**Hand-over note: bomb disposal robot**

I visited a supplier that equips police bomb squads and trains their crews. They want a tracked bomb disposal robot with a gripper, driven by radio from cover, to sell under their own service contract. They expect to take 150 a year.

Most calls are in buses, trains and public buildings. It must pass along gangways 520 mm wide and work at the seats on either side without turning the vehicle. It must climb stairs of up to 30° with risers of up to 160 mm, and drive at 2 km/h on the flat.

For the van, the vehicle may be 1.2 m long without its arm, and 0.9 m high with the arm folded. Ready for work it may weigh 75 kg. Two people lift it in and out by hand.

What it must handle, with reach measured from the arm's lowest lifting joint:
- 8 kg at 1.0 m ahead, and at 0.9 m to the side
- 2 kg at 1.5 m ahead
- objects up to 180 mm across
- objects 1.75 m above the floor

If power fails, the arm must not drop what it holds.

A charge must last 3 hours of a normal mission. The electrics are to be 24 V, to suit the crews' equipment. A flat battery must be changed on site without exposing the electronics to rain. The robot works outdoors in all weathers.

The operator needs to see the route, the gripper and the surroundings, and to talk with people near the robot. The crews connect their own two-wire firing line. That output must stay safe until it is deliberately armed, and an emergency stop must make it safe again.

We build this in our own metalworking and assembly shop. At this volume there is no money for dedicated moulds or casting tools, and two fitters do all the assembly.

The designer's answer:

## What the gangway and the load demand

A 520 mm gangway gives a narrow stance, and 8 kg held far out tries to tip it. Stability therefore sets the layout before strength does.

- **Tipping ahead:** the edge is the first low axle, 65 mm ahead of the shoulder axis. At a working limit of 1.2 m, 8 kg pulls with 8 × 1.135 = 9.1 kg m.
- **Stairs:** 160 mm risers at 30° put the nosings 160 / sin 30° = 320 mm apart. The belt should always span two gaps, 640 mm.
- **Elbow:** with the boom fully out, the load hangs 815 + 300 + 298 = 1,413 mm from the elbow. That is 111 N m, and the arm's own weight adds about 80.

## Choices that fix the layout

| Question | Chosen | Set aside, and why |
|---|---|---|
| Getting onto a step | Fixed raised nose, axle 178 mm up; tail rollers behind | Driven flippers: two more powered axes, when the nose axle already stands above a 160 mm riser |
| Track motors | Right-angle motors inside the belt loops | In the hull: two motors, each 60 mm wide, leave 85 of its 205 mm, and the turret gear case takes 120 |
| Long reach | Clamp-on boom with 300 mm telescope | Rigid boom of that length: 300 mm more overhang when folded |
| Arm joints | Worm gears | Linear actuator: over 140° an 80 mm crank falls to about 27 mm of lever, so 190 N m needs 7 kN |
| Battery | Two 12.8 V, 24 Ah lithium iron phosphate blocks, ballasted with steel to 5.3 kg each, low and aft | Lead: at 0 °C it gives about 290 Wh of the 330 needed. Lithium without ballast: 5.2 kg less, but 520 mm behind the tipping edge; the tipping load at 1.2 m would fall from 10 kg to about 7.6 |

## Tracks that span two steps

The end axles are 690 mm apart. The hull floor is 42 mm up. The tail pivot is clamped to slip at about 60 N m, or 600 N at its 100 mm radius, to resist tipping backwards on stairs.

Each motor drives a 36-tooth pulley through a 12:24 chain. At peak the chain pulls 21 N m / 18.4 mm = 1.1 kN. A 12 mm torque arm leads this to a plate spacer, so the 4 mm inner plate doesn't carry it in bending. Slots and a jack screw take up chain wear. A sliding tail hub tensions the belt.

## One worm set for three heavy joints

Turret, shoulder and elbow share a 30:1 set on 50 mm centres. At 270 N m the worm's thrust is 270 / 0.0375 = 7.2 kN, so its end cap is 7075 aluminium. Wheels and lower arm bars are pressed on hexagons, which leaves play only in the mesh and in the worm's end float. Both wrists use a 50:1 set on the same centres.

| Axis | Needed | Available |
|---|---|---|
| Each track | Skid-turn at friction 0.8 with 8 kg held: 0.8 × 740 N × 690 / (4 × 344) = 297 N | 18 N m / 57.3 mm = 314 N; about 700 peak |
| Turret | 55 N m on a 35° slope, loaded arm drawn in | 7 × 30 × 0.45, rated 90 N m |
| Shoulder, elbow | 190 N m | 20 × 30 × 0.45 = 270 N m |
| Wrist | 23 N m load + 4 gripper | rated 40 N m |
| Roll | 7.8 N m with 8 kg 100 mm off axis | 6.5 × 44/28 = 10 N m |
| Telescope | about 140 N lifting vertically, plus friction | 400 N |
| Each jaw | 78 N between two jaws at friction 0.5 | 156 N wide open, 227 N shut |

The turret hangs on a sealed four-point slewing ring, so one bearing takes the arm's tilting moment.

## A boom that comes off

The outer tube is 40 mm square and the inner one 32 mm with 3 mm walls. Fully out, the inner tube carries about 95 N m at the mouth: 95,000 / 2,890 = 33 MPa. Its guides are then still 200 mm apart and share this as a couple of about 475 N. Shims behind the four mouth pads take up the scatter of extruded tubes.

Two saddles 145 mm apart hold the boom, each with a T-knob. With two plugs pulled and the knobs five turns out, it lifts over the 4.5 mm lips. The gripper fits either wrist: a slit cheek clamps on a 15 mm hexagon with one M6 screw.

Each jaw hangs on a parallel linkage, so its face stays square from 0 to 200 mm. The jaw motor and its brake lie inside the roll spindle and are fed through a slip ring, which allows endless roll.

## Pieces for a shop without moulds

At 150 robots a year, casting patterns for four different gear cases don't pay. They are milled from block, with the seats bored in the same material.

| Pieces | Material | Process and what it asks |
|---|---|---|
| Hull tub, walls, ribs | 5052 | Laser, folded, TIG welded; 3 mm inside bends |
| Side plates, decks | 6061 | Laser; bearing and seal seats machined afterwards |
| Hubs; drums | 6061; acetal | Turned |
| Gear cases | 6061 | Milled and bored |
| Joint shafts | 42CrMo4 | Turned, hexagons milled |
| Lower arm bars | 7075 | Laser, hexagons broached |
| Arm and boom tubes | 6061 | Sawn, drilled; spigots bedded in liquid shim |
| Gripper body, jaws | 6061 | Milled |
| Finger links, cranks | 7075 | Laser, pin holes reamed |
| Roll gears | 42CrMo4 | Turned, hobbed, hardened |
| Rear frame | 6061 tube, 15 × 1.5 | Sawn, welded |
| Motor hood, radio cover, cable clip | PA12 | Sintered; no tool needed |
| Gaskets | EPDM | Cut from sheet |

Motors, worm sets, bearings, belts, chains, cameras, radio and batteries are bought.

## Power, leads and the firing line

The battery slides into a gas-tight tunnel, vented only through its door. Four thumb screws free the door, and the electronics stay sealed. Both tracks at peak take 66 A, so the main fuse is 70 A.

Arm harnesses leave the deck through glands, hang in free loops at turret and elbow, and end in plugs on the upper arm. A coiled lead follows the telescope. Four cameras, lamps and an intercom serve the operator.

A relay keeps the firing terminal disconnected and shorted until its own key has been on for 60 s and two controllers agree. That key or the stop button drops the relay.

## Assembly and service

1. Weld and coat the hull. Build each track unit on its inner plate.
2. Hang the track units on stand-offs and bolt them from outside; each comes off the same way, once its motor lead is freed inside the hull.
3. Build the gear cases on the bench, setting worm end play with shims.
4. Bond in the battery tunnel, then fit the front deck with its turret drive, the shoulder, the boards and the rear deck.
5. Mount the rear frame, battery and tail, then the arm, boom and gripper.

With the rear frame off, the rear deck tips up with its leads connected. The fuses for the boards, key switch and charging socket lie in a hatch under the radio cover.

## Check against the brief

- **Gangway, 520 mm:** met; 470 mm over the handle eyes.
- **Work to either side:** the turret turns ±90°, but with the boom on, clearance depends on two limits that the controller doesn't have yet. With the arm folded, it must hold the turret within 10° until the arm has risen, or the boom's tail would hit the camera. A gangway setting must also keep the lower arm nearly upright when it is turned aside, or the boom's tail would reach the seats opposite.
- **Length 1.2 m, height 0.9 m:** met; 1,063 and about 880 mm. The folded boom overhangs the nose by about half a metre.
- **Mass 75 kg:** not yet shown. The specification says 61.5 kg, but a piece-by-piece estimate comes nearer 68 kg, which leaves under a tenth to spare; add up the weighed pieces before release, and weigh the first one.
- **Two-person lift:** to be tested, at about 30 kg a person with the boom off and up to 34 with it on. Both exceed the 25 kg that ISO 11228-1 takes as the reference for one person. Drawing out the battery pack as well saves each another 5 kg; whether the crews will lift it in parts is still to be asked of the buyer. Each side has two handles 230 mm apart, one for each hand. With the boom on, the centre of mass lies about midway between them; with it off, about 60 mm further back, still ahead of the rear hand. A single handle a side, set for the robot without its boom, would lie 60 mm behind the centre of mass with the boom on, and the nose would drop.
- **Stairs:** at 30° the belt's 690 mm span the 640 needed, and the climb asks 740 N × sin 30° = 370 N of the tracks' 2 × 314; to be tested. With 160 mm risers below about 28°, two gaps are longer than the belt's flat run; whether the tail rollers then bridge them must be worked out before release.
- **2 km/h:** met; 103 rpm × 0.36 m gives 2.2 km/h.
- **8 kg at 1.0 m ahead and 0.9 m aside, 2 kg at 1.5 m:** to be tested. On level ground the limits are 1.2, 1.05 and 1.7 m, but only if the telescope runs out before the lower arm leans ahead. In the other order, 8 kg tips the robot at 1.0 m ahead and 0.85 m aside. The controller must therefore allow only the first order; its software, with the turret's limits above, is still to be written.
- **180 mm objects:** met; 200 mm.
- **1.75 m height:** met; about 1.97 m with the gripper pointing up. Held level, it reaches only about 1.7 m.
- **Holding without power:** every arm joint, the telescope and the jaws have spring brakes; to be tested under shaking. Friction in a worm or screw alone could creep, and a charge that slips can go off. Even without that friction, the load turns the wrist's worm back with only 27 / 50 = 0.54 N m against a brake of 1.2, the telescope's screw with 0.07 against 0.3, and the jaws' screw with 0.36 against 1.5. The brakes of the telescope and the idle wrist share the elbow's poles, those of the wrist and the jaws share the roll's, and the slip ring has eight ways.
- **3 hours at 24 V:** 110 W × 3 h = 330 Wh of a nominal 2 × 12.8 × 24 = 614; to be tested, warm and cold. At 0 °C the lithium blocks give about 80% of that, 490 Wh, and at −20 °C about 60%, 370. Lead blocks of the same size would give 345 Wh warm and about 290 at 0 °C. The lithium ones cost more, need a lithium charger, and refuse charge below 0 °C, so a cold pack is charged indoors.
- **Battery change on site:** met; the hull stays closed.
- **Weather, radio, cameras and sound:** to be tested.
- **Firing safety:** to be tested once the software of both controllers exists.
- **No moulds or casting tools:** met. Assembly time for two fitters is not costed, so it's open whether they can build 150 a year; add up the times of the steps before release.

design.py (build123d, millimetres) builds the pieces and their assembly, and ends with product, the parts list, where each made piece names the folder of its shop programs. Its other words: bodies: what moves as one, the first standing still; joins: how the copies of a body hold; joints: a tree, each at 0 in the pose drawn; stops: copies that meet at the end of a range; loops: pins that close a linkage; couples: gears, screws, belts and cables; rolls: how it runs on the floor; cables: drawn only; order: each copy with the way it comes from, and how far; show: about six seconds of the product at work; along: threaded on before the wire is fixed; yearly: how many are made in a year; spec: the ratings, loads, sizes and flows of such a product; drives: what moves each axis; tools: tool points with their payload. Part 1 of 5:

FILE: design.py
"""Tracked bomb disposal robot with a turret arm, a telescopic extension boom and a parallel gripper."""
from collections import defaultdict
from contextlib import contextmanager
from math import acos, atan2, cos, degrees, dist, hypot, pi, radians, sin, sqrt, tan
from types import SimpleNamespace as Sizes

from build123d import *

# x points to the tail, y to the robot's right. Arm pieces lie with X ahead, Y up and Z along their joint.

# ---- Pose
SHOULDER_LEAN, ARM_RISE, WRIST_RISE, ROLL, FINGER_SWING = 29, 14, 4, 30, -3

# ---- Track units: X along the robot, Y up, Z across from the middle of the belt
TRACK_Y, AXLE_Z, AXLE_PITCH = 172, 56, 230
LOW_AXLES = [(k * AXLE_PITCH, AXLE_Z) for k in (-1.5, -0.5, 0.5, 1.5)]
NOSE_AXLE, TAIL_AXLE = (-466, 178), LOW_AXLES[-1]
DRUM_D, DRUM_W, PULLEY_D, PULLEY_TEETH = 85, 50, 112.7, 36
PULLEY_Z, PULLEY_RIM = (-30, 14), 12
BELT_W, BELT_BACK, BELT_TOOTH, BELT_PITCH, CLEAT_H, CLEATS = 75, 4, 2.5, 10, 7, 39  # T10 teeth
BELT_WHEELS = [(NOSE_AXLE, PULLEY_D / 2 - BELT_TOOTH), (LOW_AXLES[0], DRUM_D / 2), (TAIL_AXLE, DRUM_D / 2)]
PLATE_IN, PLATE_T = 34, 4
PLATE_OUT = PLATE_IN + PLATE_T
PRESS, WHEEL_BEARING = 0.02, (40, 52, 7)  # the interference of a pressed bearing ring; F6808
WHEEL_JOURNAL, WHEEL_SEAT = WHEEL_BEARING[0] + 0.01, WHEEL_BEARING[1] + 0.02  # k5 for the ring that turns, H7 for the one that stands
HUB_D, HUB_END, DISC_T = 43, 40.5, 4
LOW_DISC_D, NOSE_DISC_D, DISC_CHAMFER, DISC_SCREWS = 102, 124, 1.5, [(-13, 0), (13, 0)]
BOLT_Z = (94, 115)
TRACK_BOLTS = [(-261, BOLT_Z[0]), (14, BOLT_Z[1]), (259, BOLT_Z[0])]
PLATE_SPACER_D, PILOT_D, PILOT_HOLE, PILOT_IN = 20, 12, 12.2, 2.5  # of spacers and stand-offs
COVER_AT, COVER_SIZE = (-290, 147), (196, 56)
COVER_SCREWS = [(x, y) for x in (-84, 0, 84) for y in (-22, 22)]
DRIVE_AT, DRIVE_SCREWS = (-348.1, 145), [(x, y) for x in (-25, 25) for y in (-12, 12)]  # 44 links hang 2 mm slack
DRIVE_SLOT, DRIVE_RECESS = [(-1, 0), (3, 0)], 2.3  # the motor slides back to take up 1.4% of wear in the chain
GEARBOX_Z, GEARBOX_SCREWS = 14, [(x, y) for x in (-26, 26) for y in (-26, 26)]  # the track motor's output face
TORQUE_ARM_T, TORQUE_ARM_SCREWS, TORQUE_ARM_EYE = 12, GEARBOX_SCREWS[2:], [bolt - at for bolt, at in zip(TRACK_BOLTS[0], DRIVE_AT)]
CHAIN_PITCH, ROLLER_D, SPROCKET_TEETH, SPROCKET_Z, SPROCKET_T, SPROCKET_BOLT_R = 9.525, 6.35, (24, 12), 20, 5, 26.5  # 06B
WINDOW, YOKE_X, JACK_Z = (208, 238, 54, 92), 247, 61
YOKE_SCREWS = [(YOKE_X, z) for z in (55, 72)]
KEEPER_AT, KEEPER_SIZE, KEEPER_SCREWS = (288, 32), (38, 44, 2), [(x, 16) for x in (-12, 0)]
GUIDE_RUN, GUIDE_SCREWS = (80, 756), [(-6, -19), (6, -19)]
SLIDE_RUN, SLIDE_SIZE, SLIDE_SCREWS = (91, 398), (116, 15), [(-20, -9), (20, -9)]  # behind the nose wheel, on the ramp and on the top run
HANDLE_AT, HANDLE_W, HANDLE_DROP, HANDLE_D, HANDLE_BEND = [(-230, 108), (0, 108)], 120, 40, 8, 12  # between the wheels, ahead of and behind the centre of mass
HANDLE_OUT, HANDLE_PIN, HANDLE_CHAMFER, EYE = 14, 3, 2.3, (16, 25)  # the pin's height over the plate, and its size; the eye's diameter and length
TRACK_LEAD = (-55, 115)

# ---- Hull
HULL_X, HULL_HALF, FLOOR_Z, RIM_Z, DECK_Z = (-314, 362), 105, 42, 153, 160
TUB_T, TUB_BEND, RIM_IN, WALL_T, CLINCH_HOLE = 2.5, 3, 87, 6, 6.4  # the hole is that of an M5 clinch nut
DECK_SPLIT, DECK_SEAM, FRONT_DECK_T, REAR_DECK_T, DECK_SCREW_Y, SPACER_D = -70, 2.7, 6, 5, 94, 9
FRONT_DECK_SCREWS = [(x, y) for x in (-300, -230, -160, -90) for y in (-DECK_SCREW_Y, DECK_SCREW_Y)]
REAR_DECK_SCREWS = [(x, y) for x in (-50, 50, 130) for y in (-DECK_SCREW_Y, DECK_SCREW_Y)]
FOOT_SCREW_X = (215, 295, 353)
FOOT_SCREWS = [(x, y) for x in FOOT_SCREW_X for y in (-DECK_SCREW_Y, DECK_SCREW_Y)]
DRIVE_CAMERA_AT, DRIVE_CAMERA_SCREWS, GASKET_T = (-15, 122), [(x, y) for x in (-17, 17) for y in (-17, 17)], 1.2
COVER_FOAM, COVER_FOOT = 2, 1.3  # printed covers stand on feet, which leave their foam squeezed by 35%
BAY_FRONT, BAY_HALF, BAY_TOP, BAY_T, BAY_BEND, BAY_LIP, BAY_WALL_T = -24.5, 86.5, 129.5, 1.5, 2, 12, 3  # it passes between the rims
BAY_MOUTH, SILL_HALF, BAY_FLOOR, BAY_ROOF = BAY_HALF + 0.4, BAY_HALF + 0.2, FLOOR_Z + TUB_T, BAY_TOP - BAY_T
BATTERY, BATTERY_X, POLE_IN, POLE_Y, POLE_Z = (181, 167, 77), (82, 269), 12, -75.5, (61, 64)  # a block may be 2 mm over size
SLED_X, SLED_T, SLED_TOP, SLED_HALF, SLED_ENDS = (-12, 362), 2, BAY_ROOF - 0.5, BAY_HALF - BAY_LIP - 0.5, (66, 28)  # between its ends; their half widths
PACK_Z, PACK_PLUG_AT, PACK_PLUG_SCREWS, PACK_SOCKET_SCREWS = BAY_FLOOR + SLED_T, (-40, 100), [(-14, 0), (14, 0)], [(-26, 0), (26, 0)]
DOOR_X, DOOR_T, DOOR_SCREWS = HULL_X[1] + WALL_T, 6, [(y, z) for y in (-95, 95) for z in (58, 132)]
DOOR_VENTS, DOOR_VENT = [(56, z) for z in (54, 121)], (52, 6.5)  # 3.3 cm2 low and high, to let out the gas of a failed cell
BOARD, BOARD_X, BOARD_LIFT = (120, 100, 1.6), (35, 162, 289), 6
BOARD_SCREWS = [(x, y) for x in (-55, 55) for y in (-45, 45)]
MOTOR_SOCKETS = {"24 V": (-42, -36), "BUS IN": (-27, -43), "BUS OUT": (-15, -43), "ENCODER 1": (-1, -43), "ENCODER 2": (14, -43), "BRAKE 1": (30, -43), "BRAKE 2": (43, -43),
                 **{f"MOTOR {n}": (25 * n - 62.5, 41) for n in range(1, 5)}}
CONTROL_SOCKETS = {"RADIO": (-43.5, 42), "RADIO AV": (-24.5, 42), "AUDIO": (-4.5, 42), "DRIVE CAM": (10.5, 42), "ARM CAMS": (27, 42), "PAN TILT": (43.5, 42),
                   "24 V": (-43, -41), "BUS": (-29, -43), "STOP": (-17, -43), "CONTACTOR": (-5, -43), "LAMPS": (8, -43), "ARM KEY": (24, -43), "TERMINAL": (42, -43)}
LOOM_Z, PLUG_H, PLUG_REACH = 153, 10, 26  # signal plugs stand up from the boards; power plugs lie flat and reach out from their pins
LANE_Y, LANE_Z = 8, 149  # between the boards' tall parts the leads lie lower, clear of the deck's sockets and screws
DRIVER_AT, CONTACTOR_AT, FUSE_AT, BRANCH_AT = (-80, -41), (-150, -62), (304, 66), (236, 66)
DRIVER_H, CONTACTOR_H = 28, 56
FUSE_HATCH = (214, 331, 52, 77)  # in the deck, under the radio cover
VENT_AT, ANTENNA_LEAD = (320, 133), (24, 177)
ARM_GLANDS, DECK_PLUGS, STOP_AT, KEY_AT = [(-48, y) for y in (-52, -18, 30)], [(38, -38), (75, -66)], (140, 66), (130, -66)
CHARGE_AT, PTZ_PLUG_AT, PTZ_PLUG_TURN = (32, -71), (341, 133), 120
ARMING_AT, SWITCH_PLATE, SWITCH_PLATE_T = (103, -66), (8, 116, -88, -52), 1
SWITCH_LIFT = GASKET_T + SWITCH_PLATE_T
FRONT_SCREWS, BUMPER = [(y, z) for y in (-92, 92) for z in (56, 132)], (204, 8, 3)
DECK_PLUG_TURNS, INTERCOM_AT, RADIO_AT, RADIO_COVER = (5, -50), (52, 15), (258, 0), (186, 168, 34)
POST_X, POST_Y, FRAME_TOP, FRAME_TUBE, FRAME_WALL, FOOT_T, RAIL_Y = (237, 333), 96, 412, 15, 1.5, 4, (-45, 70)
TIE_Z, TIE_T, TIE_OVERHANG = 372, 8, 17
MAST_X, MAST_H, PTZ_AT, PAN_Z, TILT_Z, CLAMP_Z = 305, 404, (208, -130), 435, 552, 356
TAIL_PIVOT, TAIL_LENGTH, TAIL_DROOP, TAIL_PINS, TAIL_SCREWS = (418, 74), 100, 16, (68, 104), (86, 138)

# ---- Turret and arm
TURRET_X, SHOULDER_AHEAD, SHOULDER_Z, TURRET_PLATE_Z = -200, 80, 250, (161, 171)
RING, RING_BOLT_R, CARRIER_T, REGISTER = (50, 104, 156, 14), (36, 70), 12, 3  # bore, race, outside, height
TURRET_SEAL, SUMP_Z = (95, 110, 6), (-26, -23)  # the floor of the turret's gear case lies under the wheel's screw
SPINDLE_RINGS, RING_CORD, RING_GROOVE = (40, 84), 2, (2.7, 1.5)  # O-rings inside and outside the turret's screws, squeezed by 25%
LOWER_ARM, BAR_IN, BAR_T, BRACE_AT, BRACE_SCREWS = 360, 40, 10, 140, (-12, 12)
UPPER_ARM, ARM_TUBE, ARM_WALL, TUBE_R = 523, 45, 2, 4
SPIGOT_PLAY = 0.3  # the tubes keep their bores as extruded, which scatter by 0.2; each spigot is bedded in liquid shim, on release wax
ARM_BORE = ARM_TUBE - 2 * ARM_WALL
SPIGOT = ARM_BORE - SPIGOT_PLAY
SEAL_T, SEAL_FREE, GROOVE_W, GROOVE_DEPTH = 3, 3.3, 4, 2.4  # foam rings round the spigots, squeezed by 27%
WORM_OFFSET, WORM_BACKLASH = 50, 0.12
WORM_SHIM, BEARING_FLOAT = 0.5, 0.15  # the shim pack under a worm's cap; the room that the bearing in a lid has to float
# The two sizes of worm joint: turret, shoulder and elbow
LARGE = Sizes(name="Large", module=2.5, teeth=30, face=22, wheel_d=81, worm_d=25, thread=40, radius=48, half=27, top=72.5, cap_x=42, cavity=82, lid=4,
              bearing=(25, 47, 12), worm_bearing=(15, 35, 11), worm_end=38, neck=26, hub=36, wheel_hex=26, end_hex=22, link=(BAR_IN, BAR_T),
              end_screw=8, shim=25, cap=44, cap_t=4, cap_screw=4, cap_pitch=16.5, motor_pitch=16.5, drive_hex=10, socket=14, spigot=44, groove=31, tube_screw=(5, 17, 13, 10))
SMALL = Sizes(name="Small", module=1.6, teeth=50, face=14, wheel_d=84, worm_d=20, thread=28, radius=50, half=18, top=66.5, cap_x=37, cavity=85, lid=3,
              bearing=(17, 30, 7), worm_bearing=(10, 26, 8), worm_end=34, neck=18, hub=24, wheel_hex=18, end_hex=15, link=(21, 12),
              shim=19, cap=32, cap_t=3, cap_screw=3, cap_pitch=11.5, motor_pitch=13.5, drive_hex=6, socket=9, spigot=22, groove=12, tube_screw=(4, 7, 14.5, 8))
# Gearhead, motor, brake and encoder of each gearmotor, as (diameter, end) from its flange
LARGE_STACK, TURRET_STACK = ((40, 64), (35, 134), (33, 162)), ((40, 52), (35, 104), (33, 128))
SMALL_STACK, BOOM_STACK = ((32, 20), (30, 66), (24, 81), (22, 91)), ((32, 36), (30, 82), (24, 97), (22, 107))  # the wrist's gearhead goes on into the spigot
FLANGE_T = 4  # of the gearmotors
ELBOW_SCREWS = [(z, LARGE.radius + x) for z in (-13, 13) for x in (8, 26)]  # in the tube's top and bottom, where they carry its bending
LAMP_AT, LAMP_Z, HOOD_SCREWS = [(-40, -83), (-40, 83)], 232, [(x, y) for x in (62, 104) for y in (-36, 36)]
HOOD_X, HOOD_H, HOOD_HALF, HOOD_WALL, HOOD_LEAD_Z = (-37, 116, 127.5), (53, 82), 30, 2.5, 63
SADDLE_X, SADDLE_T, STRAP_SCREW, SADDLE_LIP, SHOE_T, SHOE_CUP = (180, 325), 18, 27.5, 4.5, 5, 1
JUNCTION_X, JUNCTION_OUT, HARNESS_Y = (118, 168), 44, (WORM_OFFSET - 13, WORM_OFFSET + 13)
END_LEADS = [(8, 3.5, 0), (3, -4, 3.5), (4, -4, -3)]  # each lead's diameter and place
TERMINAL_X, SOCKET_X, TOP_PLUG_X, ARM_CAMERA_X = 228, 288, 350, 23
ENTRY_BOSS, SOCKET_BOSS, HEAD_BOSS, SOCKET_DEPTH = 6, 2, 9, 10  # how far the bosses stand out, and an M12 socket reaches in

# ---- Boom: X along it from the elbow axis, Y from its middle
BOOM_Y, BOOM_X, BOOM_TUBE, BOOM_WALL = 120, (-115, 620), 40, 2
INNER_X, INNER_TUBE, INNER_WALL, STROKE = (100, 625), 32, 3, 300
BLOCK_X, SCREW_BEARING, RETAINER_T, LOCK_RING = (30, 72), (10, 30, 14), 3, (18, 4)
SLIDER_HEAD, SLIDER_PLUG, SLIDER_PLAY, NUT_FLANGE = 14, 34, 0.4, 6
PAD_X, PAD_PEGS, PAD_SIZE, SHIM_T = 593, [(x, y) for x in (-20, 20) for y in (-7, 7)], (52, 23), 0.4
BOOM_GROOVE_X, END_PLUG_IN, HEAD_PLUG_IN, DRAIN_X = (-100, 39.5), 22, 38, 78
INNER_SCREW_X = (127, PAD_X)
BOOM_SCREW_X, LEAD_CLIP_X, LEAD_CLIP_OUT = (-105, 48), (-50, 90, 262), 4.5
HEAD_X, HEAD_Y, HEAD_SCREW_X, HEAD_PLATE_T, WRIST_X = 635, 30.5, (649, 700), 5, 815

# ---- Gripper: X from the wrist axis, Y and Z from the roll axis. It hangs on the left of the boom's wrist, or of the arm's
BODY_X, BODY_Y, BODY_HALF, ROLL_Y = (-29, 104), (-56, 50), 25.5, 16
CHEEK_IN, CHEEK_T = SMALL.link
PINCH_X, PINCH_SEAT, SLIT_W, NOTCH_W = -9.7, -16, 3.2, 5.4
CHEEK_SCREWS = [(x, y) for y in (-19, 22) for x in (42, 76)]
CAMERA_X, CAMERA_SOCKET, CAMERA_SCREWS = (25, 31, 81), (36, -14), [(x, 35) for x in (41, 71)]
BACK_SCREWS, BACK_T, CHAMBER_DEPTH = [(y, z) for y in (-52, 34) for z in (-21.5, 21.5)], 3, 18
WIRE_WAY, WIRE_WAY_D = (-23, -15), 10  # between the two gears, and on along the roll motor's side
ROLL_BEARING, ROLL_TEETH, ROLL_GEAR_X, ROLL_BOLT_R = (30, 37, 4), (44, 28), (BODY_X[0] - 12, BODY_X[0] - 4), 11  # module 1
ROLL_MOTOR_Y, ROLL_SHOULDER = -sum(ROLL_TEETH) / 2, BODY_X[0] - 0.1  # the gear seats on the spindle, and leaves the bearings their end play
ROLL_MOTOR_SCREWS = [(y, z) for y in (-5, 5) for z in (-19, 19)]
ROLL_STACK, GRIP_STACK = ((32, 47), (26, 89), (24, 104), (22, 112)), ((22, -48), (26, 0))  # gearhead, motor, brake and encoder; motor and gearhead
GRIP_LENGTH, POCKET_DEPTH = 119, 125  # of the grip motor with its brake, and of its room in the spindle
PALM_X, PALM_HALF, PALM_SCREWS, PALM_SIDE_SCREW = (109, 117), 18.5, [(y, z) for y in (-16.5, 16.5) for z in (-10, 10)], 25
PIVOT, PIVOT_GAP, LINK, LINK_W, LINK_T, LINK_IN, PIN_D = (123, 64), 16, 125, 13, 10, 8.2, 6
LEVER, LEVER_ANGLE, SWING = 36, -68, (-18.65, 28.7)
GUIDE_RODS, GUIDE_LENGTH = [(-19, 0), (19, 0)], 50
JAW_W, JAW_FACE, JAW_TIP, TONGUE, JAW_PIN = 36, -22, 92, 16, (PIN_D, 35)

PITCH = {3: 0.5, 4: 0.7, 5: 0.8, 6: 1, 8: 1.25}
TAP_DRILL = {3: 2.5, 4: 3.3, 5: 4.2, 6: 5, 8: 6.8}
CLEAR = {3: 3.4, 4: 4.5, 5: 5.5, 6: 6.6, 8: 9}
LEAD_IN, HEX_PLAY, NYLON_T, FOAM_GAP = 0.5, 0.04, 0.8, 1
EDGE_BREAK = 0.3  # the mill chamfers the cut edges that a hand meets by so much; small pieces are tumbled
HEX_PRESS = 0.03  # the hexagons that carry a joint's torque are so much larger than their holes
ALU, SHEET_ALU, HARD_ALU, STEEL = "aluminium 6061-T6", "aluminium 5052-H32", "aluminium 7075-T6", "alloy steel 42CrMo4"
ACETAL, STAINLESS = "acetal (POM)", "stainless steel 304"
OLIVE, BLACK, BLACK_PLASTIC, YELLOW = "#565b52 paint", "#1e2024 paint", "#1c1c1f plastic", "#e6b414 plastic"
ANODISED = "#1e2024 anodised aluminium"
CUT, CENTRE = Mode.SUBTRACT, [(0, 0)]
pieces = {}


# ======== The list of pieces
def title(make):
    return make.__name__[5:].replace("_", " ").capitalize()


def made(material, finish, **words):
    def listed(make):
        pieces[title(make)] = dict(folder=make.__name__[5:], material=material, finish=finish, **words)
        return make
    return listed


def bought(name, material, finish, grams, **words):
    def listed(make):
        pieces[title(make)] = dict(bought=name, material=material, finish=finish, grams=grams, **words)
        return make
    return listed


def threads(d, z0, z1, at=CENTRE, on=Plane.XY, male=False, pitch=None):
    return [{"male": male, "d": d, "pitch": pitch or PITCH[d], "from": list(on.from_local_coords((x, y, z0))), "to": list(on.from_local_coords((x, y, z1)))} for x, y in at]


# ======== Patterns
def polar(r, angle, about=(0, 0)):
    return about[0] + r * cos(radians(angle)), about[1] + r * sin(radians(angle))


def circle_of(count, r, start=0):
    return [polar(r, start + 360 * k / count) for k in range(count)]


def square_of(half, about=(0, 0)):
    return [(about[0] + x, about[1] + y) for x in (-half, half) for y in (-half, half)]


def shifted(points, by):
    return [(x + by[0], y + by[1]) for x, y in points]


def tangent_angle(first, second):
    """The direction of the outward normal of a belt that runs anticlockwise from one (centre, radius) to the next."""
    (a, ra), (b, rb) = first, second
    return degrees(atan2(b[1] - a[1], b[0] - a[0]) - acos((ra - rb) / dist(a, b)))


# ======== Sketches
def wrapped(wheels, grow=0):
    """The face inside a belt round (centre, radius) wheels, given anticlockwise."""
    normals = [tangent_angle(wheels[k - 1], wheels[k]) for k in range(len(wheels))]
    edges = []
    for k, (centre, r) in enumerate(wheels):
        start, sweep = normals[k], (normals[(k + 1) % len(wheels)] - normals[k]) % 360
        edges.append(Edge.make_line(polar(wheels[k - 1][1] + grow, start, wheels[k - 1][0]), polar(r + grow, start, centre)))
        edges.append(Edge.make_three_point_arc(*(polar(r + grow, start + sweep * f, centre) for f in (0, 0.5, 1))))
    return Face(Wire(edges))


def outline(*corners):
    """A face through corners (x, y), or (x, y, radius) where rounded."""
    face = Face(Wire.make_polygon([c[:2] for c in corners]))
    face = face if face.normal_at().Z > 0 else -face
    for x, y, *r in corners:
        if r:
            face = face.fillet_2d(r[0], [face.vertices().sort_by_distance((x, y, 0))[0]])
    return face


def gear_face(module, teeth, backlash):
    """Involute teeth of 20 degrees, one of them on +X."""
    pitch_r = module * teeth / 2
    base, tip, root = pitch_r * cos(radians(20)), pitch_r + module, pitch_r - 1.25 * module
    involute = lambda a: tan(a) - a
    half = lambda r: degrees((pi * module / 2 - backlash) / (2 * pitch_r) + involute(radians(20)) - involute(acos(min(1, base / r))))
    foot = max(base, root)
    radii, edges = (foot, (foot + tip) / 2, tip), []
    for k in range(teeth):
        mid = 360 * k / teeth
        up, down = [polar(r, mid - half(r)) for r in radii], [polar(r, mid + half(r)) for r in radii[::-1]]
        edges += [Edge.make_three_point_arc(*up), Edge.make_three_point_arc(up[-1], polar(tip, mid), down[0]), Edge.make_three_point_arc(*down),
                  Edge.make_three_point_arc(polar(root, mid + half(foot)), polar(root, mid + 180 / teeth), polar(root, mid + 360 / teeth - half(foot)))]
        if root < base:
            edges += [Edge.make_line(polar(root, mid - half(foot)), up[0]), Edge.make_line(down[-1], polar(root, mid + half(foot)))]
    return Face(Wire(edges))


def sprocket_radius(teeth):
    return CHAIN_PITCH / 2 / sin(pi / teeth)


# ======== Features: each adds to, or cuts from, the piece that is being built, from z0 to z1 along the normal of "on"
def pad(face, z0, z1, on=Plane.XY, mode=Mode.ADD):
    extrude(on.offset(min(z0, z1)).location * face, abs(z1 - z0), dir=on.z_dir, mode=mode)


def block(x0, x1, y0, y1, z0, z1, r=0, on=Plane.XY, mode=Mode.ADD):
    pad(outline(*[(x, y, r) if r else (x, y) for x, y in ((x0, y0), (x1, y0), (x1, y1), (x0, y1))]), z0, z1, on, mode)


def bar(w, h, z0, z1, r=0, at=(0, 0), on=Plane.XY, mode=Mode.ADD):
    block(at[0] - w / 2, at[0] + w / 2, at[1] - h / 2, at[1] + h / 2, z0, z1, r, on, mode)


def square_tube(size, wall, r, x0, x1):
    bar(size, size, x0, x1, r, on=Plane.YZ)
    bar(size - 2 * wall, size - 2 * wall, x0, x1, r - wall, on=Plane.YZ, mode=CUT)


def seal_groove(bore, z, on=Plane.YZ):
    floor = bore - 2 * GROOVE_DEPTH
    pad(outline(*circle_of(4, 0.8 * bore, 45)) - outline(*[(*corner, 2) for corner in circle_of(4, floor / sqrt(2), 45)]), z, z + GROOVE_W, on, CUT)


def rod(d, z0, z1, at=CENTRE, on=Plane.XY, mode=Mode.ADD):
    with Locations(*[on.location * Pos(x, y, (z0 + z1) / 2) for x, y in at]):
        Cylinder(d / 2, abs(z1 - z0), mode=mode)


def hole(d, z0, z1, at=CENTRE, on=Plane.XY):
    rod(d, z0, z1, at, on, CUT)


def countersink(d, mouth, toward, at=CENTRE, on=Plane.XY, bore=2):
    depth = (d - bore) / 2
    with Locations(*[on.location * Pos(x, y, mouth) * Rot(180 * (toward < mouth), 0, 0) * Pos(0, 0, depth / 2) for x, y in at]):
        Cone(d / 2, bore / 2, depth, mode=CUT)


def sunk(size, mouth, end, at=CENTRE, on=Plane.XY):
    """Clearance holes for ISO 10642 screws."""
    hole(CLEAR[size], mouth, end, at, on)
    countersink(2.24 * size, mouth, end, at, on, size)


def tapped(size, mouth, end, at=CENTRE, on=Plane.XY):
    """Blind threads, drilled two and a half pitches deeper."""
    hole(size, mouth, end, at, on)
    hole(TAP_DRILL[size], mouth, end + 2.5 * PITCH[size] * (1 if end > mouth else -1), at, on)


def seat(d, mouth, end, at=CENTRE, on=Plane.XY):
    """A bore with a lead-in."""
    hole(d, mouth, end, at, on)
    countersink(d + 2 * LEAD_IN, mouth, end, at, on, d - LEAD_IN)


def hexagon(across, z0, z1, on=Plane.XY, mode=Mode.ADD):
    pad(outline(*circle_of(6, across / 2 / cos(pi / 6))), z0, z1, on, mode)


def flats(across, z0, z1, turn=0):
    """Cuts a hexagon on a round."""
    pad(outline(*circle_of(6, 2 * across)) - outline(*circle_of(6, across / 2 / cos(pi / 6), turn)), z0, z1, mode=CUT)


def taper(d, z, toward):
    """Cuts a lead-in of 45 degrees on a round, which rises from d at z."""
    revolve(Plane.XZ.location * outline((d / 2, z), (d / 2 + 4, z), (d / 2 + 4, z + (4 if toward > z else -4))), Axis.Z, mode=CUT)


def turned(z, *steps, edge=LEAD_IN, on=Plane.XY):
    """A stepped round from z up, a (diameter, end) for each step, with its outside corners chamfered."""
    points = [(0, z)]
    for k, (d, end) in enumerate(steps):
        below, above = steps[k - 1][0] if k else 0, steps[k + 1][0] if k + 1 < len(steps) else 0
        points += [(d / 2 - edge, z), (d / 2, z + edge)] if edge and d - below > 3 * edge else [(d / 2, z)]
        points += [(d / 2, end - edge), (d / 2 - edge, end)] if edge and d - above > 3 * edge else [(d / 2, end)]
        z = end
    revolve(on.location * Plane.XZ.location * outline(*points, (0, z)), Axis(on.origin, on.z_dir))


# ======== Track units
def on_top_run(run):
    """A place on the back of the belt, so far behind the nose wheel."""
    normal = tangent_angle(BELT_WHEELS[2], BELT_WHEELS[0])
    return Pos(*polar(PULLEY_D / 2 + BELT_BACK, normal, NOSE_AXLE)) * Rot(0, 0, normal - 90) * Pos(run, 0)


def slide_places():
    """The faces of the belt slides, 0.3 under the tips of the belt's teeth."""
    normal = tangent_angle(BELT_WHEELS[0], BELT_WHEELS[1])
    ramp = Pos(*polar(PULLEY_D / 2 + BELT_BACK, normal, NOSE_AXLE)) * Rot(0, 0, normal - 90) * Pos(-SLIDE_RUN[0], 0)
    return [at * Pos(0, -BELT_BACK - BELT_TOOTH - 0.3) for at in (ramp, on_top_run(SLIDE_RUN[1]))]


SLIDE_HOLES = [tuple((at * Pos(*p)).position)[:2] for at in slide_places() for p in SLIDE_SCREWS]


def side_plate(*mouths):
    """What all four side plates share; mouths: the faces from which bearings go in."""
    pad(wrapped(BELT_WHEELS, -2.5), 0, PLATE_T)
    for (x0, _), (x1, _) in zip(LOW_AXLES, LOW_AXLES[1:]):
        pad(outline((x0 + 12, 10), (x1 - 12, 10), (x1 - 46, FLOOR_Z, 30), (x0 + 46, FLOOR_Z, 30)), 0, PLATE_T, mode=CUT)
    for mouth in mouths:
        seat(WHEEL_SEAT, mouth, PLATE_T - mouth, [NOSE_AXLE, *LOW_AXLES[:3]])
    for centre, width in ((TAIL_AXLE, WHEEL_BEARING[1] + 0.3), *[(screw, CLEAR[5]) for screw in YOKE_SCREWS]):  # slots for tensioning
        pad(wrapped([(c, width / 2) for c in shifted([(-1, 0), (6, 0)], centre)]), 0, PLATE_T, mode=CUT)
    block(*WINDOW, 0, PLATE_T, mode=CUT)
    hole(PILOT_HOLE, 0, PLATE_T, TRACK_BOLTS)
    hole(CLEAR[4], 0, PLATE_T, SLIDE_HOLES)
    hole(3, 0, PLATE_T, shifted(COVER_SCREWS, COVER_AT))
    hole(4, 0, PLATE_T, [tuple((on_top_run(run) * Pos(*p)).position)[:2] for run in GUIDE_RUN for p in GUIDE_SCREWS])


@made(ALU, OLIVE)
def make_outer_plate():
    with BuildPart() as plate:
        side_plate(0, PLATE_T)
        bar(156, 32, 0, PLATE_T, 10, COVER_AT, mode=CUT)  # window to chain and motor
        hole(CLEAR[5], 0, PLATE_T, [eye for at in HANDLE_AT for eye in shifted(circle_of(2, HANDLE_W / 2), at)])
        hole(3, 0, PLATE_T, shifted(KEEPER_SCREWS, KEEPER_AT))
    return plate.part


def inner_plate(face):
    with BuildPart() as plate:
        side_plate(PLATE_T - face)
        bar(80, 32, 0, PLATE_T, 10, (COVER_AT[0] + 38, COVER_AT[1]), mode=CUT)  # window to the brushes
        for screw in shifted(DRIVE_SCREWS, DRIVE_AT):
            for width, floor in ((CLEAR[4], PLATE_T - face), (8.4, abs(face - DRIVE_RECESS))):
                pad(wrapped([(end, width / 2) for end in shifted(DRIVE_SLOT, screw)]), face, floor, mode=CUT)
        pad(outline((-175, 98, 8), (-20, 98, 8), (-20, 138, 8), (-175, 162, 8)), 0, PLATE_T, mode=CUT)  # way for the motor's lead
    return plate.part


@made(ALU, OLIVE)
def make_left_inner_plate():
    return inner_plate(0)


@made(ALU, OLIVE)
def make_right_inner_plate():
    return inner_plate(PLATE_T)


@made(SHEET_ALU, OLIVE)
def make_motor_cover():
    with BuildPart() as cover:
        bar(*COVER_SIZE, 0, 2, 14)
        hole(CLEAR[3], 0, 2, COVER_SCREWS)
    return cover.part


@made(ALU, "aluminium")
def make_plate_spacer():  # its pilots line the plates up; the longer one hangs the unit on its stand-off
    with BuildPart() as spacer:
        turned(-PLATE_OUT - PILOT_IN, (PILOT_D, -PLATE_IN), (PLATE_SPACER_D, PLATE_IN), (PILOT_D, PLATE_OUT - 0.5))
        hole(CLEAR[8], -PLATE_OUT - PILOT_IN, PLATE_OUT)
    return spacer.part


@made(ALU, ANODISED)
def make_track_standoff():  # stays on the hull when the track unit is unbolted from outside
    length = TRACK_Y - PLATE_OUT - HULL_HALF
    with BuildPart() as standoff:
        turned(0.3 - TUB_T, (PILOT_D, 0), (26, length))
        seat(PILOT_D + 0.5, length, length - PILOT_IN - 0.3)
        hole(8, -TUB_T, length)
    return standoff.part


def hub(shoulder, *middle):
    with BuildPart() as piece:
        turned(-HUB_END, (WHEEL_JOURNAL, -shoulder), *middle, (HUB_D, shoulder), (WHEEL_JOURNAL, HUB_END))
        hole(15, -HUB_END, HUB_END)
        for side in (-1, 1):
            tapped(6, side * HUB_END, side * (HUB_END - 14), DISC_SCREWS)
    return piece.part


@made(ALU, "aluminium")
def make_idler_hub():
    return hub(PLATE_IN - 1, (HUB_D, -DRUM_W / 2 - 2.5), (48, -DRUM_W / 2))


@made(ALU, "aluminium")
def make_tail_hub():
    return hub(PLATE_IN - PLATE_T - 1, (HUB_D, -DRUM_W / 2 - 2.5), (48, -DRUM_W / 2))


@made(ALU, "aluminium")
def make_nose_hub():
    with BuildPart() as piece:
        add(hub(PLATE_IN - 1, (HUB_D, PULLEY_Z[1]), (62, SPROCKET_Z)))
        hole(CLEAR[5], PULLEY_Z[1], SPROCKET_Z, circle_of(4, SPROCKET_BOLT_R, 45))
    return piece.part


@made(ACETAL, BLACK_PLASTIC)
def make_wheel_drum():
    with BuildPart() as drum:
        turned(-DRUM_W / 2, (DRUM_D, DRUM_W / 2), edge=1)
        seat(HUB_D - 0.1, -DRUM_W / 2, DRUM_W / 2)
        hole(13, -DRUM_W / 2, DRUM_W / 2, circle_of(10, 32))
    return drum.part


def pulley_blank():
    low, high = PULLEY_Z
    with BuildPart() as blank:
        turned(low, (PULLEY_D, low + PULLEY_RIM), (72, high - PULLEY_RIM), (PULLEY_D, high), edge=0)
        seat(HUB_D + 0.1, high, low)
    return blank.part


@made(ALU, ANODISED)
def make_drive_pulley():  # two rims of T10 teeth with a groove for dirt between them
    low, high = PULLEY_Z
    tip = PULLEY_D / 2
    gap = wrapped([((tip - 0.9, 0), 2.8), ((tip + 2, 0), 3.9)])
    with BuildPart() as pulley:
        add(pulley_blank())
        pad(Sketch([Rot(0, 0, 360 * k / PULLEY_TEETH) * gap for k in range(PULLEY_TEETH)]), low, high, mode=CUT)
        tapped(5, high, high - 11, circle_of(4, SPROCKET_BOLT_R, 45))
    return pulley.part


def sprocket(teeth):
    r, seat_r = sprocket_radius(teeth), ROLLER_D / 2 + 0.15
    gap = wrapped([((r, 0), seat_r), ((r + 4, 0), seat_r + 1.5)])
    tip = r + 2.25
    revolve(Plane.XZ.location * outline((0, 0), (tip - 3, 0), (tip, 1), (tip, SPROCKET_T - 1), (tip - 3, SPROCKET_T), (0, SPROCKET_T)), Axis.Z)
    for k in range(teeth):
        pad(Rot(0, 0, 360 * k / teeth) * gap, 0, SPROCKET_T, mode=CUT)


@bought("plate wheel 06B-1, 24 teeth, C45 with induction-hardened teeth, bored and drilled to order", "steel", "blackened steel", 110)
def make_chain_wheel():
    with BuildPart() as wheel:
        sprocket(SPROCKET_TEETH[0])
        hole(HUB_D + 0.3, 0, SPROCKET_T)
        hole(CLEAR[5], 0, SPROCKET_T, circle_of(4, SPROCKET_BOLT_R, 45))
    return wheel.part


@bought("plate wheel 06B-1, 12 teeth, C45 with induction-hardened teeth, 13 mm hexagon bore", "steel", "blackened steel", 30)
def make_motor_sprocket():
    with BuildPart() as wheel:
        sprocket(SPROCKET_TEETH[1])
        hexagon(13.05, 0, SPROCKET_T, mode=CUT)
    return wheel.part


@bought("roller chain 06B, 44 links", "steel", "blackened steel", 170)
def make_drive_chain():
    wheels = [(centre, sprocket_radius(teeth)) for centre, teeth in zip((NOSE_AXLE, DRIVE_AT), SPROCKET_TEETH)]
    seated = []
    for k, teeth in enumerate(SPROCKET_TEETH):
        start, step = tangent_angle(wheels[1 - k], wheels[k]), 360 / teeth
        end = start + (tangent_angle(wheels[k], wheels[1 - k]) - start) % 360
        seated.append([polar(wheels[k][1], n * step, wheels[k][0]) for n in range(round(start / step), round(end / step) + 1)])
    rollers = seated[0] + seated[1]
    for a, b in ((seated[0][-1], seated[1][0]), (seated[1][-1], seated[0][0])):
        links = round(dist(a, b) / CHAIN_PITCH)
        rollers += [(a[0] + (b[0] - a[0]) * n / links, a[1] + (b[1] - a[1]) * n / links) for n in range(1, links)]
    with BuildPart() as chain:
        for z in (-2.4, SPROCKET_T + 0.4):
            pad(wrapped(wheels, 4.1) - wrapped(wheels, -4.1), z, z + 2)
        rod(ROLLER_D, -0.4, SPROCKET_T + 0.4, rollers)
    return chain.part


@bought("endless rubber track, T10 toothed belt, 75 wide, with cleats", "rubber", "#3c3b38 rubber", 1150)
def make_track_belt():
    cord = wrapped(BELT_WHEELS, BELT_TOOTH + 0.95).outer_wire()
    first = cord.param_at_point(polar(PULLEY_D / 2 + 0.95, 180, NOSE_AXLE))

    def along(face, count):
        spots = [(first + k / count) % 1 for k in range(count)]
        return [Pos(cord @ s) * Rot(0, 0, degrees(atan2((cord % s).Y, (cord % s).X))) * face for s in spots]

    cleats = along(outline((-12, -1), (-8, -11), (8, -11), (12, -1)), CLEATS)
    teeth = along(outline((-2.8, 0.5), (2.8, 0.5), (1.7, 3.45), (-1.7, 3.45)), round(cord.length / BELT_PITCH))
    outside = (wrapped(BELT_WHEELS, BELT_TOOTH + BELT_BACK) + cleats) & wrapped(BELT_WHEELS, BELT_TOOTH + BELT_BACK + CLEAT_H)
    inside = wrapped(BELT_WHEELS, BELT_TOOTH) - teeth
    with BuildPart() as belt:
        pad(Face(outside.face().outer_wire(), [inside.face().outer_wire()]), -BELT_W / 2, BELT_W / 2)
    return belt.part


def disc(d, holes, hole_d):
    with BuildPart() as piece:
        rod(d, 0, DISC_T)
        chamfer(piece.edges().group_by(Axis.Z)[-1], DISC_CHAMFER)
        hole(hole_d, 0, DISC_T, circle_of(holes, d / 2 - 13))
        hole(CLEAR[6], 0, DISC_T, DISC_SCREWS)
    return piece.part


@made(ALU, ANODISED)
def make_wheel_disc():
    return disc(LOW_DISC_D, 12, 11)


@made(ALU, ANODISED)
def make_nose_disc():
    return disc(NOSE_DISC_D, 14, 12)


@made(ALU, ANODISED)
def make_tension_slide():
    with BuildPart() as slide:
        block(YOKE_X - 7, TAIL_AXLE[0], 48, 80, 0, PLATE_T, 3)
        rod(68, 0, PLATE_T, [TAIL_AXLE])
        for mouth in (0, PLATE_T):
            seat(WHEEL_SEAT, mouth, PLATE_T - mouth, [TAIL_AXLE])
        hole(CLEAR[5], 0, PLATE_T, YOKE_SCREWS)
    return slide.part


@made(ALU, ANODISED)
def make_tension_block():
    x, half = YOKE_X, PLATE_IN - PLATE_T
    with BuildPart() as piece:
        block(x - 7, x + 7, 48, 80, -half, half)
        hole(8, x - 7, x + 7, [(JACK_Z, 0)], Plane.YZ)
        for side in (-1, 1):
            tapped(5, side * half, side * (half - 10), YOKE_SCREWS)
    return piece.part


@made(ALU, ANODISED)
def make_tension_anchor():  # its tabs stand in the windows of both plates
    height = WINDOW[3] - WINDOW[2]
    with BuildPart() as anchor:
        bar(height + 8, 2 * PLATE_IN - 0.4, 0, 8)
        bar(height - 0.4, 2 * PLATE_OUT - 1, 0, 8, 1.5)
    return anchor.part


@made(ACETAL, BLACK_PLASTIC)
def make_belt_guide():
    with BuildPart() as guide:
        block(-12, 12, -28, 20, -8, 6, 4)
        block(-12, 12, -28, 11, -8, 0, mode=CUT)
        sunk(4, 6, 0, GUIDE_SCREWS)
    return guide.part


@made(STAINLESS, "stainless steel")
def make_belt_keeper():  # leads the belt's lower run in behind the tail wheel's disc
    with BuildPart() as keeper:
        bar(*KEEPER_SIZE[:2], 0, KEEPER_SIZE[2], 5)
        hole(CLEAR[3], 0, KEEPER_SIZE[2], KEEPER_SCREWS)
    return keeper.part


@made(ACETAL, BLACK_PLASTIC)
def make_belt_slide():  # carries the belt's teeth 2.2 clear of the plates' edges, and ties the plates together
    half, depth = SLIDE_SIZE[0] / 2, SLIDE_SIZE[1]
    side = [(half - 12, 0, 30), (half, -2.5), (half, -4.5), (half - 20, -depth, 5)]
    with BuildPart() as slide:
        pad(outline(*side, *[(-x, *rest) for x, *rest in side[::-1]]), -PLATE_IN, PLATE_IN)
        for way in (-1, 1):
            tapped(4, way * PLATE_IN, way * (PLATE_IN - 14), SLIDE_SCREWS)
    return slide.part


@made(STAINLESS, "stainless steel")
def make_handle():
    half, end = HANDLE_W / 2, HANDLE_D / 2
    with BuildPart() as handle:
        with BuildLine():
            FilletPolyline((-half, end), (-half, -HANDLE_DROP), (half, -HANDLE_DROP), (half, end), radius=HANDLE_BEND)
        with BuildSketch(Plane.XZ.offset(-end)), Locations((-half, 0)):
            Circle(HANDLE_D / 2)
        sweep()
        chamfer(handle.edges().group_by(Axis.Y)[-1], HANDLE_CHAMFER)
        hole(HANDLE_PIN + 0.2, -HANDLE_W, HANDLE_W, on=Plane.YZ)
    return handle.part


def eye_blank():
    with BuildPart() as blank:
        turned(0, EYE, edge=1)
    return blank.part


@made(STAINLESS, "stainless steel")
def make_handle_eye():  # the slot's roof stops the handle square to the plate, its grip 50 clear of it
    with BuildPart() as eye:
        add(eye_blank())
        pad(wrapped([((0, y), HANDLE_D / 2 + 0.4) for y in (0, -EYE[0])]), HANDLE_OUT - HANDLE_D / 2 - 0.6, EYE[1], mode=CUT)
        hole(HANDLE_PIN - 0.02, -EYE[0], EYE[0], [(0, HANDLE_OUT)], Plane.YZ)
        hole(5, 0, HANDLE_OUT)
    return eye.part


TRACK_MOTOR = "right-angle DC gear motor 24 V 15 A (33 A peak), 200 W at its shaft, 20:1, 9.3 N m (21 peak), with encoder, EMI filter and spring brake"


@bought(TRACK_MOTOR, "steel", BLACK, 1970, threads=threads(4, -PLATE_IN, 10 - PLATE_IN, DRIVE_SCREWS) + threads(6, GEARBOX_Z, GEARBOX_Z - 14, GEARBOX_SCREWS))
def make_track_motor():
    with BuildPart() as motor:
        bar(68, 68, -PLATE_IN, GEARBOX_Z, 8)
        turned(34, (44, 40), (58, 150), (54, 172), (44, 188), edge=1, on=Plane.YZ.shift_origin((0, 0, -3)))
        hole(17, 4, GEARBOX_Z)
        tapped(4, -PLATE_IN, 10 - PLATE_IN, DRIVE_SCREWS)
        tapped(6, GEARBOX_Z, GEARBOX_Z - 14, GEARBOX_SCREWS)
    return motor.part


@bought(TRACK_MOTOR, "steel", "steel", 31, threads=threads(6, SPROCKET_Z + 4.5, SPROCKET_Z - 8))
def make_track_motor_shaft():
    with BuildPart() as shaft:
        rod(16.9, 4, SPROCKET_Z)
        hexagon(13, SPROCKET_Z, SPROCKET_Z + 4.5)
        hole(6, SPROCKET_Z - 8, SPROCKET_Z + 4.5)
    return shaft.part


@made(ALU, ANODISED)
def make_torque_arm():  # leads the chain's pull from the gearbox to the front plate spacer; a screw behind the spacer draws the motor back
    (x, y), t = TORQUE_ARM_EYE, TORQUE_ARM_T
    with BuildPart() as arm:
        pad(outline((18, 33, 5), (18, -36, 8), (x - 14, y - 20, 16), (x + 22, y - 20, 6), (x + 22, y + 20, 6), (33, -26, 7), (33, 33, 5)), 0, t)
        hole(50, 0, t)  # room for the chain
        pad(wrapped([((x - back, y), PLATE_SPACER_D / 2 + 0.2) for back, _ in DRIVE_SLOT]), 0, t, mode=CUT)
        hole(CLEAR[6], 0, t, TORQUE_ARM_SCREWS)
        hole(6, x, x + 22, [(y, t / 2)], Plane.YZ)
    return arm.part


# ======== Hull
DRIVER_SCREWS = shifted([(x, y) for x in (-32, 32) for y in (-40, 40)], DRIVER_AT)
FLOOR_SCREWS = DRIVER_SCREWS + shifted(circle_of(2, 24), CONTACTOR_AT)
FUSE_SCREWS, BRANCH_SCREWS = circle_of(2, 28), circle_of(2, 20)
BOARD_POSTS = [spot for x in BOARD_X for spot in shifted(BOARD_SCREWS, (x, 0))]
FUSE_POSTS = shifted(FUSE_SCREWS, FUSE_AT) + shifted(BRANCH_SCREWS, BRANCH_AT)
RADIO_COVER_SCREWS = [(x, y) for x in (-84, 84) for y in (-62, 62)]
RADIO_SCREWS, RADIO_LEAD, INTERCOM_SCREWS = circle_of(2, 52), (-72, 0), circle_of(2, 46)


@made(SHEET_ALU, OLIVE)
def make_hull_tub():
    inside = HULL_HALF - TUB_T
    with BuildPart() as tub:
        block(-HULL_HALF, HULL_HALF, FLOOR_Z, RIM_Z, *HULL_X, TUB_BEND + TUB_T, Plane.YZ)
        block(-inside, inside, FLOOR_Z + TUB_T, RIM_Z - TUB_T, *HULL_X, TUB_BEND, Plane.YZ, CUT)
        block(*HULL_X, -RIM_IN, RIM_IN, RIM_Z - TUB_T, RIM_Z, mode=CUT)
        hole(CLINCH_HOLE, RIM_Z - TUB_T, RIM_Z, FRONT_DECK_SCREWS + REAR_DECK_SCREWS + FOOT_SCREWS)
        hole(PILOT_HOLE, -HULL_HALF, HULL_HALF, TRACK_BOLTS, Plane.XZ)
        hole(16.3, -HULL_HALF, HULL_HALF, [TRACK_LEAD], Plane.XZ)
        hole(16.3, 0, HULL_HALF, [PTZ_PLUG_AT], Plane.XZ)
        hole(12.3, -HULL_HALF, 0, [VENT_AT], Plane.XZ)
        hole(CLEAR[4], FLOOR_Z, BAY_FLOOR, FLOOR_SCREWS)
        block(HULL_X[1], DOOR_X, -SILL_HALF, SILL_HALF, FLOOR_Z, BAY_FLOOR)  # the sill of the battery door
    return tub.part


@made(SHEET_ALU, OLIVE)
def make_front_wall():
    with BuildPart() as wall:
        block(-HULL_HALF, HULL_HALF, FLOOR_Z, RIM_Z, 0, WALL_T, TUB_BEND + TUB_T)
        hole(27, 0, WALL_T, [DRIVE_CAMERA_AT])
        hole(3, 0, WALL_T, shifted(DRIVE_CAMERA_SCREWS, DRIVE_CAMERA_AT))
        hole(4, 0, WALL_T, FRONT_SCREWS)  # for attachments; sealed screws close them
    return wall.part


@made(SHEET_ALU, OLIVE)
def make_bumper_strip():  # along the front wall's top edge
    with BuildPart() as strip:
        bar(*BUMPER[:2], 0, BUMPER[2], 2)
    return strip.part


@made(SHEET_ALU, OLIVE)
def make_rear_wall():  # a frame round the mouth of the battery bay
    with BuildPart() as wall:
        block(-HULL_HALF, HULL_HALF, FLOOR_Z, RIM_Z, 0, WALL_T, TUB_BEND + TUB_T)
        block(-BAY_MOUTH, BAY_MOUTH, 0, BAY_TOP + 0.4, 0, WALL_T, BAY_BEND + BAY_T, mode=CUT)
        hole(CLINCH_HOLE, 0, WALL_T, DOOR_SCREWS)
    return wall.part


@made(ALU, OLIVE)
def make_battery_door():  # the hull's rear face; it comes off with the tail on it
    with BuildPart() as door:
        block(-HULL_HALF, HULL_HALF, FLOOR_Z, RIM_Z, 0, DOOR_T, TUB_BEND + TUB_T)
        for vent in DOOR_VENTS:
            bar(*DOOR_VENT, 0, DOOR_T, 3, vent, mode=CUT)
        bar(12, 10, 0, DOOR_T, 2, (0, FLOOR_Z), mode=CUT)  # drain
        hole(CLEAR[5], 0, DOOR_T, DOOR_SCREWS)
        sunk(6, 0, DOOR_T, [(0, z) for z in TAIL_SCREWS])
    return door.part


@bought("knurled thumb screw M5 x 18, 16 mm head, with locking patch", "stainless steel", "stainless steel", 10, threads=threads(5, -4, -18, male=True))
def make_thumb_screw():
    with BuildPart() as screw:
        turned(-18, (5, 0), (9, 2), (16, 7))
        hole(1.6, 2, 7, circle_of(16, 8.3))
    return screw.part


@made(SHEET_ALU, OLIVE)
def make_hull_rib():  # leads the moment of a track bolt to the floor and the rim
    with BuildPart() as rib:
        block(-25, 25, FLOOR_Z + 7, RIM_Z - 7, 0, WALL_T, 4)
        hole(CLEAR[8], 0, WALL_T, [(0, z) for z in BOLT_Z])
    return rib.part


@bought("membrane vent M12 x 1.5, IP67", "PA6", BLACK_PLASTIC, 2, threads=threads(12, 0, -6, male=True, pitch=1.5))
def make_hull_vent():  # evens out the pressure in the sealed hull
    with BuildPart() as vent:
        turned(-6, (12, 0), (15, 5.5))
        hexagon(16, 0, 3)
    return vent.part

@made(ALU, OLIVE)
def make_front_deck():
    front, t = HULL_X[0] - WALL_T, FRONT_DECK_T
    with BuildPart() as deck:
        pad(outline((front, -HULL_HALF, 4), (DECK_SPLIT, -HULL_HALF), (DECK_SPLIT, HULL_HALF), (front, HULL_HALF, 4)), 0, t)
        seat(TURRET_SEAL[1], t, 0, [(TURRET_X, 0)])
        sunk(6, t, 0, shifted(circle_of(8, RING_BOLT_R[1]), (TURRET_X, 0)))
        sunk(5, t, 0, FRONT_DECK_SCREWS)
    return deck.part


@made(ALU, OLIVE)
def make_rear_deck():
    with BuildPart() as deck:
        block(DECK_SPLIT + DECK_SEAM, HULL_X[1] + WALL_T, -HULL_HALF, HULL_HALF, 0, REAR_DECK_T, 3)
        hole(CLEAR[5], 0, REAR_DECK_T, REAR_DECK_SCREWS + FOOT_SCREWS)
        hole(16.3, 0, REAR_DECK_T, [*ARM_GLANDS, STOP_AT, KEY_AT, ARMING_AT, CHARGE_AT, *shifted([RADIO_LEAD], RADIO_AT)])
        hole(12, 0, REAR_DECK_T, DECK_PLUGS)  # M12 x 1 sockets
        block(*FUSE_HATCH, 0, REAR_DECK_T, 5, mode=CUT)
        hole(4, 0, REAR_DECK_T, shifted(RADIO_COVER_SCREWS + RADIO_SCREWS, RADIO_AT) + shifted(INTERCOM_SCREWS, INTERCOM_AT))
    return deck.part


def switch_sheet(t):
    with BuildPart() as sheet:
        block(*SWITCH_PLATE, 0, t, 3)
        hole(16.3, 0, t, [CHARGE_AT, ARMING_AT])
        hole(12.3, 0, t, DECK_PLUGS[1:])
    return sheet.part


@made(STAINLESS, "stainless steel")
def make_switch_plate():
    return switch_sheet(SWITCH_PLATE_T)


@made("rubber EPDM", "black rubber")
def make_switch_gasket():  # squeezed by a fifth under the plate
    return switch_sheet(1.25 * GASKET_T)


@made("foam", "black foam")
def make_deck_gasket():  # closed-cell EPDM, squeezed by a third down to the spacers
    t = 1.5 * (DECK_Z - REAR_DECK_T - RIM_Z)
    with BuildPart() as gasket:
        block(DECK_SPLIT - 0.5, HULL_X[1] + WALL_T, 4 - HULL_HALF, HULL_HALF - 4, 0, t)
        block(DECK_SPLIT - 9, HULL_X[1], -RIM_IN, RIM_IN, 0, t, 3, mode=CUT)
        hole(SPACER_D, 0, t, REAR_DECK_SCREWS + FOOT_SCREWS)
    return gasket.part


@made("foam", "black foam")
def make_front_gasket():  # closed-cell EPDM, squeezed by a third down to the spacers
    t = 1.5 * (DECK_Z - FRONT_DECK_T - RIM_Z)
    with BuildPart() as gasket:
        block(HULL_X[0] - WALL_T, DECK_SPLIT, 4 - HULL_HALF, HULL_HALF - 4, 0, t)
        block(HULL_X[0], DECK_SPLIT + 9, -RIM_IN, RIM_IN, 0, t, 3, mode=CUT)
        hole(SPACER_D, 0, t, FRONT_DECK_SCREWS)
    return gasket.part


def plain_ring(outside, bore, height):
    with BuildPart() as ring:
        rod(outside, 0, height)
        hole(bore, 0, height)
    return ring.part


@bought("small washer ISO 7092 M5, 9 x 5.3 x 1", "stainless steel", "stainless steel", 0.3)
def make_front_deck_spacer():
    return plain_ring(SPACER_D, 5.3, DECK_Z - FRONT_DECK_T - RIM_Z)


@bought("spacer washer 9 x 5.3 x 2", "stainless steel", "stainless steel", 0.7)
def make_rear_deck_spacer():
    return plain_ring(SPACER_D, 5.3, DECK_Z - REAR_DECK_T - RIM_Z)


@made("foam", "black foam")
def make_deck_seam_seal():  # closed-cell EPDM, squeezed by a third between the two decks
    with BuildPart() as seal:
        bar(2 * HULL_HALF - 8, REAR_DECK_T, 0, 4)
    return seal.part


@made(SHEET_ALU, "aluminium")
def make_battery_bay():  # a gas-tight tunnel, bonded to the floor and into the rear wall with polyurethane sealant; the boards stand on its roof
    inside, lip = BAY_HALF - BAY_T, BAY_HALF - BAY_LIP
    with BuildPart() as bay:
        block(-BAY_HALF, BAY_HALF, BAY_FLOOR, BAY_TOP, BAY_FRONT, DOOR_X, BAY_BEND + BAY_T, Plane.YZ)
        block(-inside, inside, BAY_FLOOR + BAY_T, BAY_ROOF, BAY_FRONT, DOOR_X, BAY_BEND, Plane.YZ, CUT)
        block(BAY_FRONT, DOOR_X, -lip, lip, BAY_FLOOR, BAY_FLOOR + BAY_T, mode=CUT)
        hole(4.2, BAY_ROOF, BAY_TOP, BOARD_POSTS + FUSE_POSTS)  # for M3 clinch stand-offs
    return bay.part


@made(SHEET_ALU, "aluminium")
def make_bay_wall():
    with BuildPart() as wall:
        block(-BAY_HALF, BAY_HALF, BAY_FLOOR, BAY_TOP, 0, BAY_WALL_T, BAY_BEND + BAY_T)
        bar(31, 17, 0, BAY_WALL_T, 3, PACK_PLUG_AT, mode=CUT)
        hole(CLEAR[4], 0, BAY_WALL_T, shifted(PACK_SOCKET_SCREWS, PACK_PLUG_AT))
    return wall.part


@made(SHEET_ALU, "aluminium")
def make_battery_sled():  # slides between the bay's lips, and its ends reach up under the roof; the blocks are taped on it
    (x0, x1), top, r = SLED_X, SLED_TOP, BAY_BEND + SLED_T
    with BuildPart() as sled:
        pad(outline((x0 - SLED_T, top), (x0 - SLED_T, BAY_FLOOR, r), (x1 + SLED_T, BAY_FLOOR, r), (x1 + SLED_T, top),
                    (x1, top), (x1, PACK_Z, BAY_BEND), (x0, PACK_Z, BAY_BEND), (x0, top)), -SLED_HALF, SLED_HALF, Plane.XZ)
        for x, half in zip(SLED_X, SLED_ENDS):
            for side in (-1, 1):
                block(x - r, x + r, side * half, side * SLED_HALF, BAY_FLOOR, top, mode=CUT)
        hole(CLEAR[4], x0 - SLED_T, x0, shifted(PACK_PLUG_SCREWS, PACK_PLUG_AT), Plane.YZ)
    return sled.part


@bought("lithium iron phosphate battery 12.8 V 24 Ah, 80 A peak, with protection circuit for two in series, made to order in the case of an 18 Ah lead block and ballasted with steel to 5.3 kg", "ABS", "#2b2b2b plastic", 5300)
def make_battery():  # lying on its side, terminals to the left; once bolted, they are painted over with liquid insulation
    length, width, height = BATTERY
    poles = [(side * (length / 2 - POLE_IN), POLE_Y) for side in (-1, 1)]
    with BuildPart() as battery:
        bar(length, width, 0, height, 3)
        for x, y in poles:
            bar(28, 30, height - 26, height, at=(x, -width / 2), mode=CUT)
            bar(12, 13, *POLE_Z, at=(x, y + 1))
        hole(CLEAR[5], *POLE_Z, poles)
    return battery.part


@bought("self-adhesive battery lifting strap, 25 mm polyester webbing", "fabric", "black fabric", 10)
def make_battery_strap():  # stuck to the ends of the pack, which is drawn out and carried by it
    half, top = (BATTERY_X[1] - BATTERY_X[0] + BATTERY[0]) / 2, BATTERY[2]
    with BuildPart() as strap:
        block(-half - 0.8, half + 0.8, top - 60, top + 1.4, -12.5, 12.5, on=Plane.XZ)
        block(-half, half, 0, top + 0.6, -12.5, 12.5, on=Plane.XZ, mode=CUT)
    return strap.part


POLE_SPOTS = [(x + side * (BATTERY[0] / 2 - POLE_IN), POLE_Y) for x in BATTERY_X for side in (-1, 1)]
LUG_T = 1


@bought("MIDI fuse 70 A 32 V", "copper", "#8a5a2b plastic", 4)
def make_main_fuse():  # it is the link between the two blocks
    with BuildPart() as fuse:
        bar(41, 12, 0, LUG_T, 3)
        bar(16, 12, -3.5, 4.5, 1)
        hole(CLEAR[5], 0, LUG_T, circle_of(2, 15))
    return fuse.part


@bought("flat cable lug M5 for 10 mm2 braid", "copper", "nickel", 1.2)
def make_cable_lug():
    with BuildPart() as lug:
        bar(16, 11, 0, LUG_T, 3, (3, 0))
        hole(CLEAR[5], 0, LUG_T)
    return lug.part


@bought("blind-mate battery plug, 2 poles, 100 A, touch-proof, floating by 1.5 mm", "PBT-GF30", BLACK_PLASTIC, 35, threads=threads(4, 0, 8, PACK_PLUG_SCREWS))
def make_battery_plug():
    with BuildPart() as plug:
        bar(38, 20, 0, 10, 3)
        bar(28, 14, 10, 25, 4)
        chamfer(plug.edges().group_by(Axis.Z)[-1], 1.5)
        hole(4, 0, 8, PACK_PLUG_SCREWS)
    return plug.part


@bought("blind-mate battery socket, 2 poles, 100 A, potted, with flange gasket", "PBT-GF30", BLACK_PLASTIC, 45, threads=threads(4, 0, 6, PACK_SOCKET_SCREWS))
def make_battery_socket():
    with BuildPart() as inlet:
        bar(62, 26, 0, 7, 4)
        bar(36, 22, 7, 15, 3)
        bar(28.1, 14.1, 0, 12, 4, mode=CUT)
        hole(4, 0, 6, PACK_SOCKET_SCREWS)
    return inlet.part


@made("foam", "black foam")
def make_battery_pad():  # on the door; squeezed by a third, it keeps the sled plugged in
    with BuildPart() as piece:
        bar(2 * SLED_ENDS[1], 30, -1.5 * (DOOR_X - SLED_X[1] - SLED_T), 0, 5)
    return piece.part


@made("rubber EPDM", "black rubber")
def make_battery_chock():  # stops the sled before its plug bottoms
    with BuildPart() as chock:
        bar(90, SLED_X[0] - SLED_T - BAY_FRONT, 0, 10, 2)
    return chock.part


def circuit_board():
    with BuildPart() as board:
        bar(*BOARD[:2], 0, BOARD[2])
        hole(3.2, 0, BOARD[2], BOARD_SCREWS)
    return board.part


@made("FR4", "green plastic")
def make_motor_board():  # four full bridges
    return circuit_board()


@made("FR4", "green plastic")
def make_control_board():  # converters, controller and stop circuit
    return circuit_board()
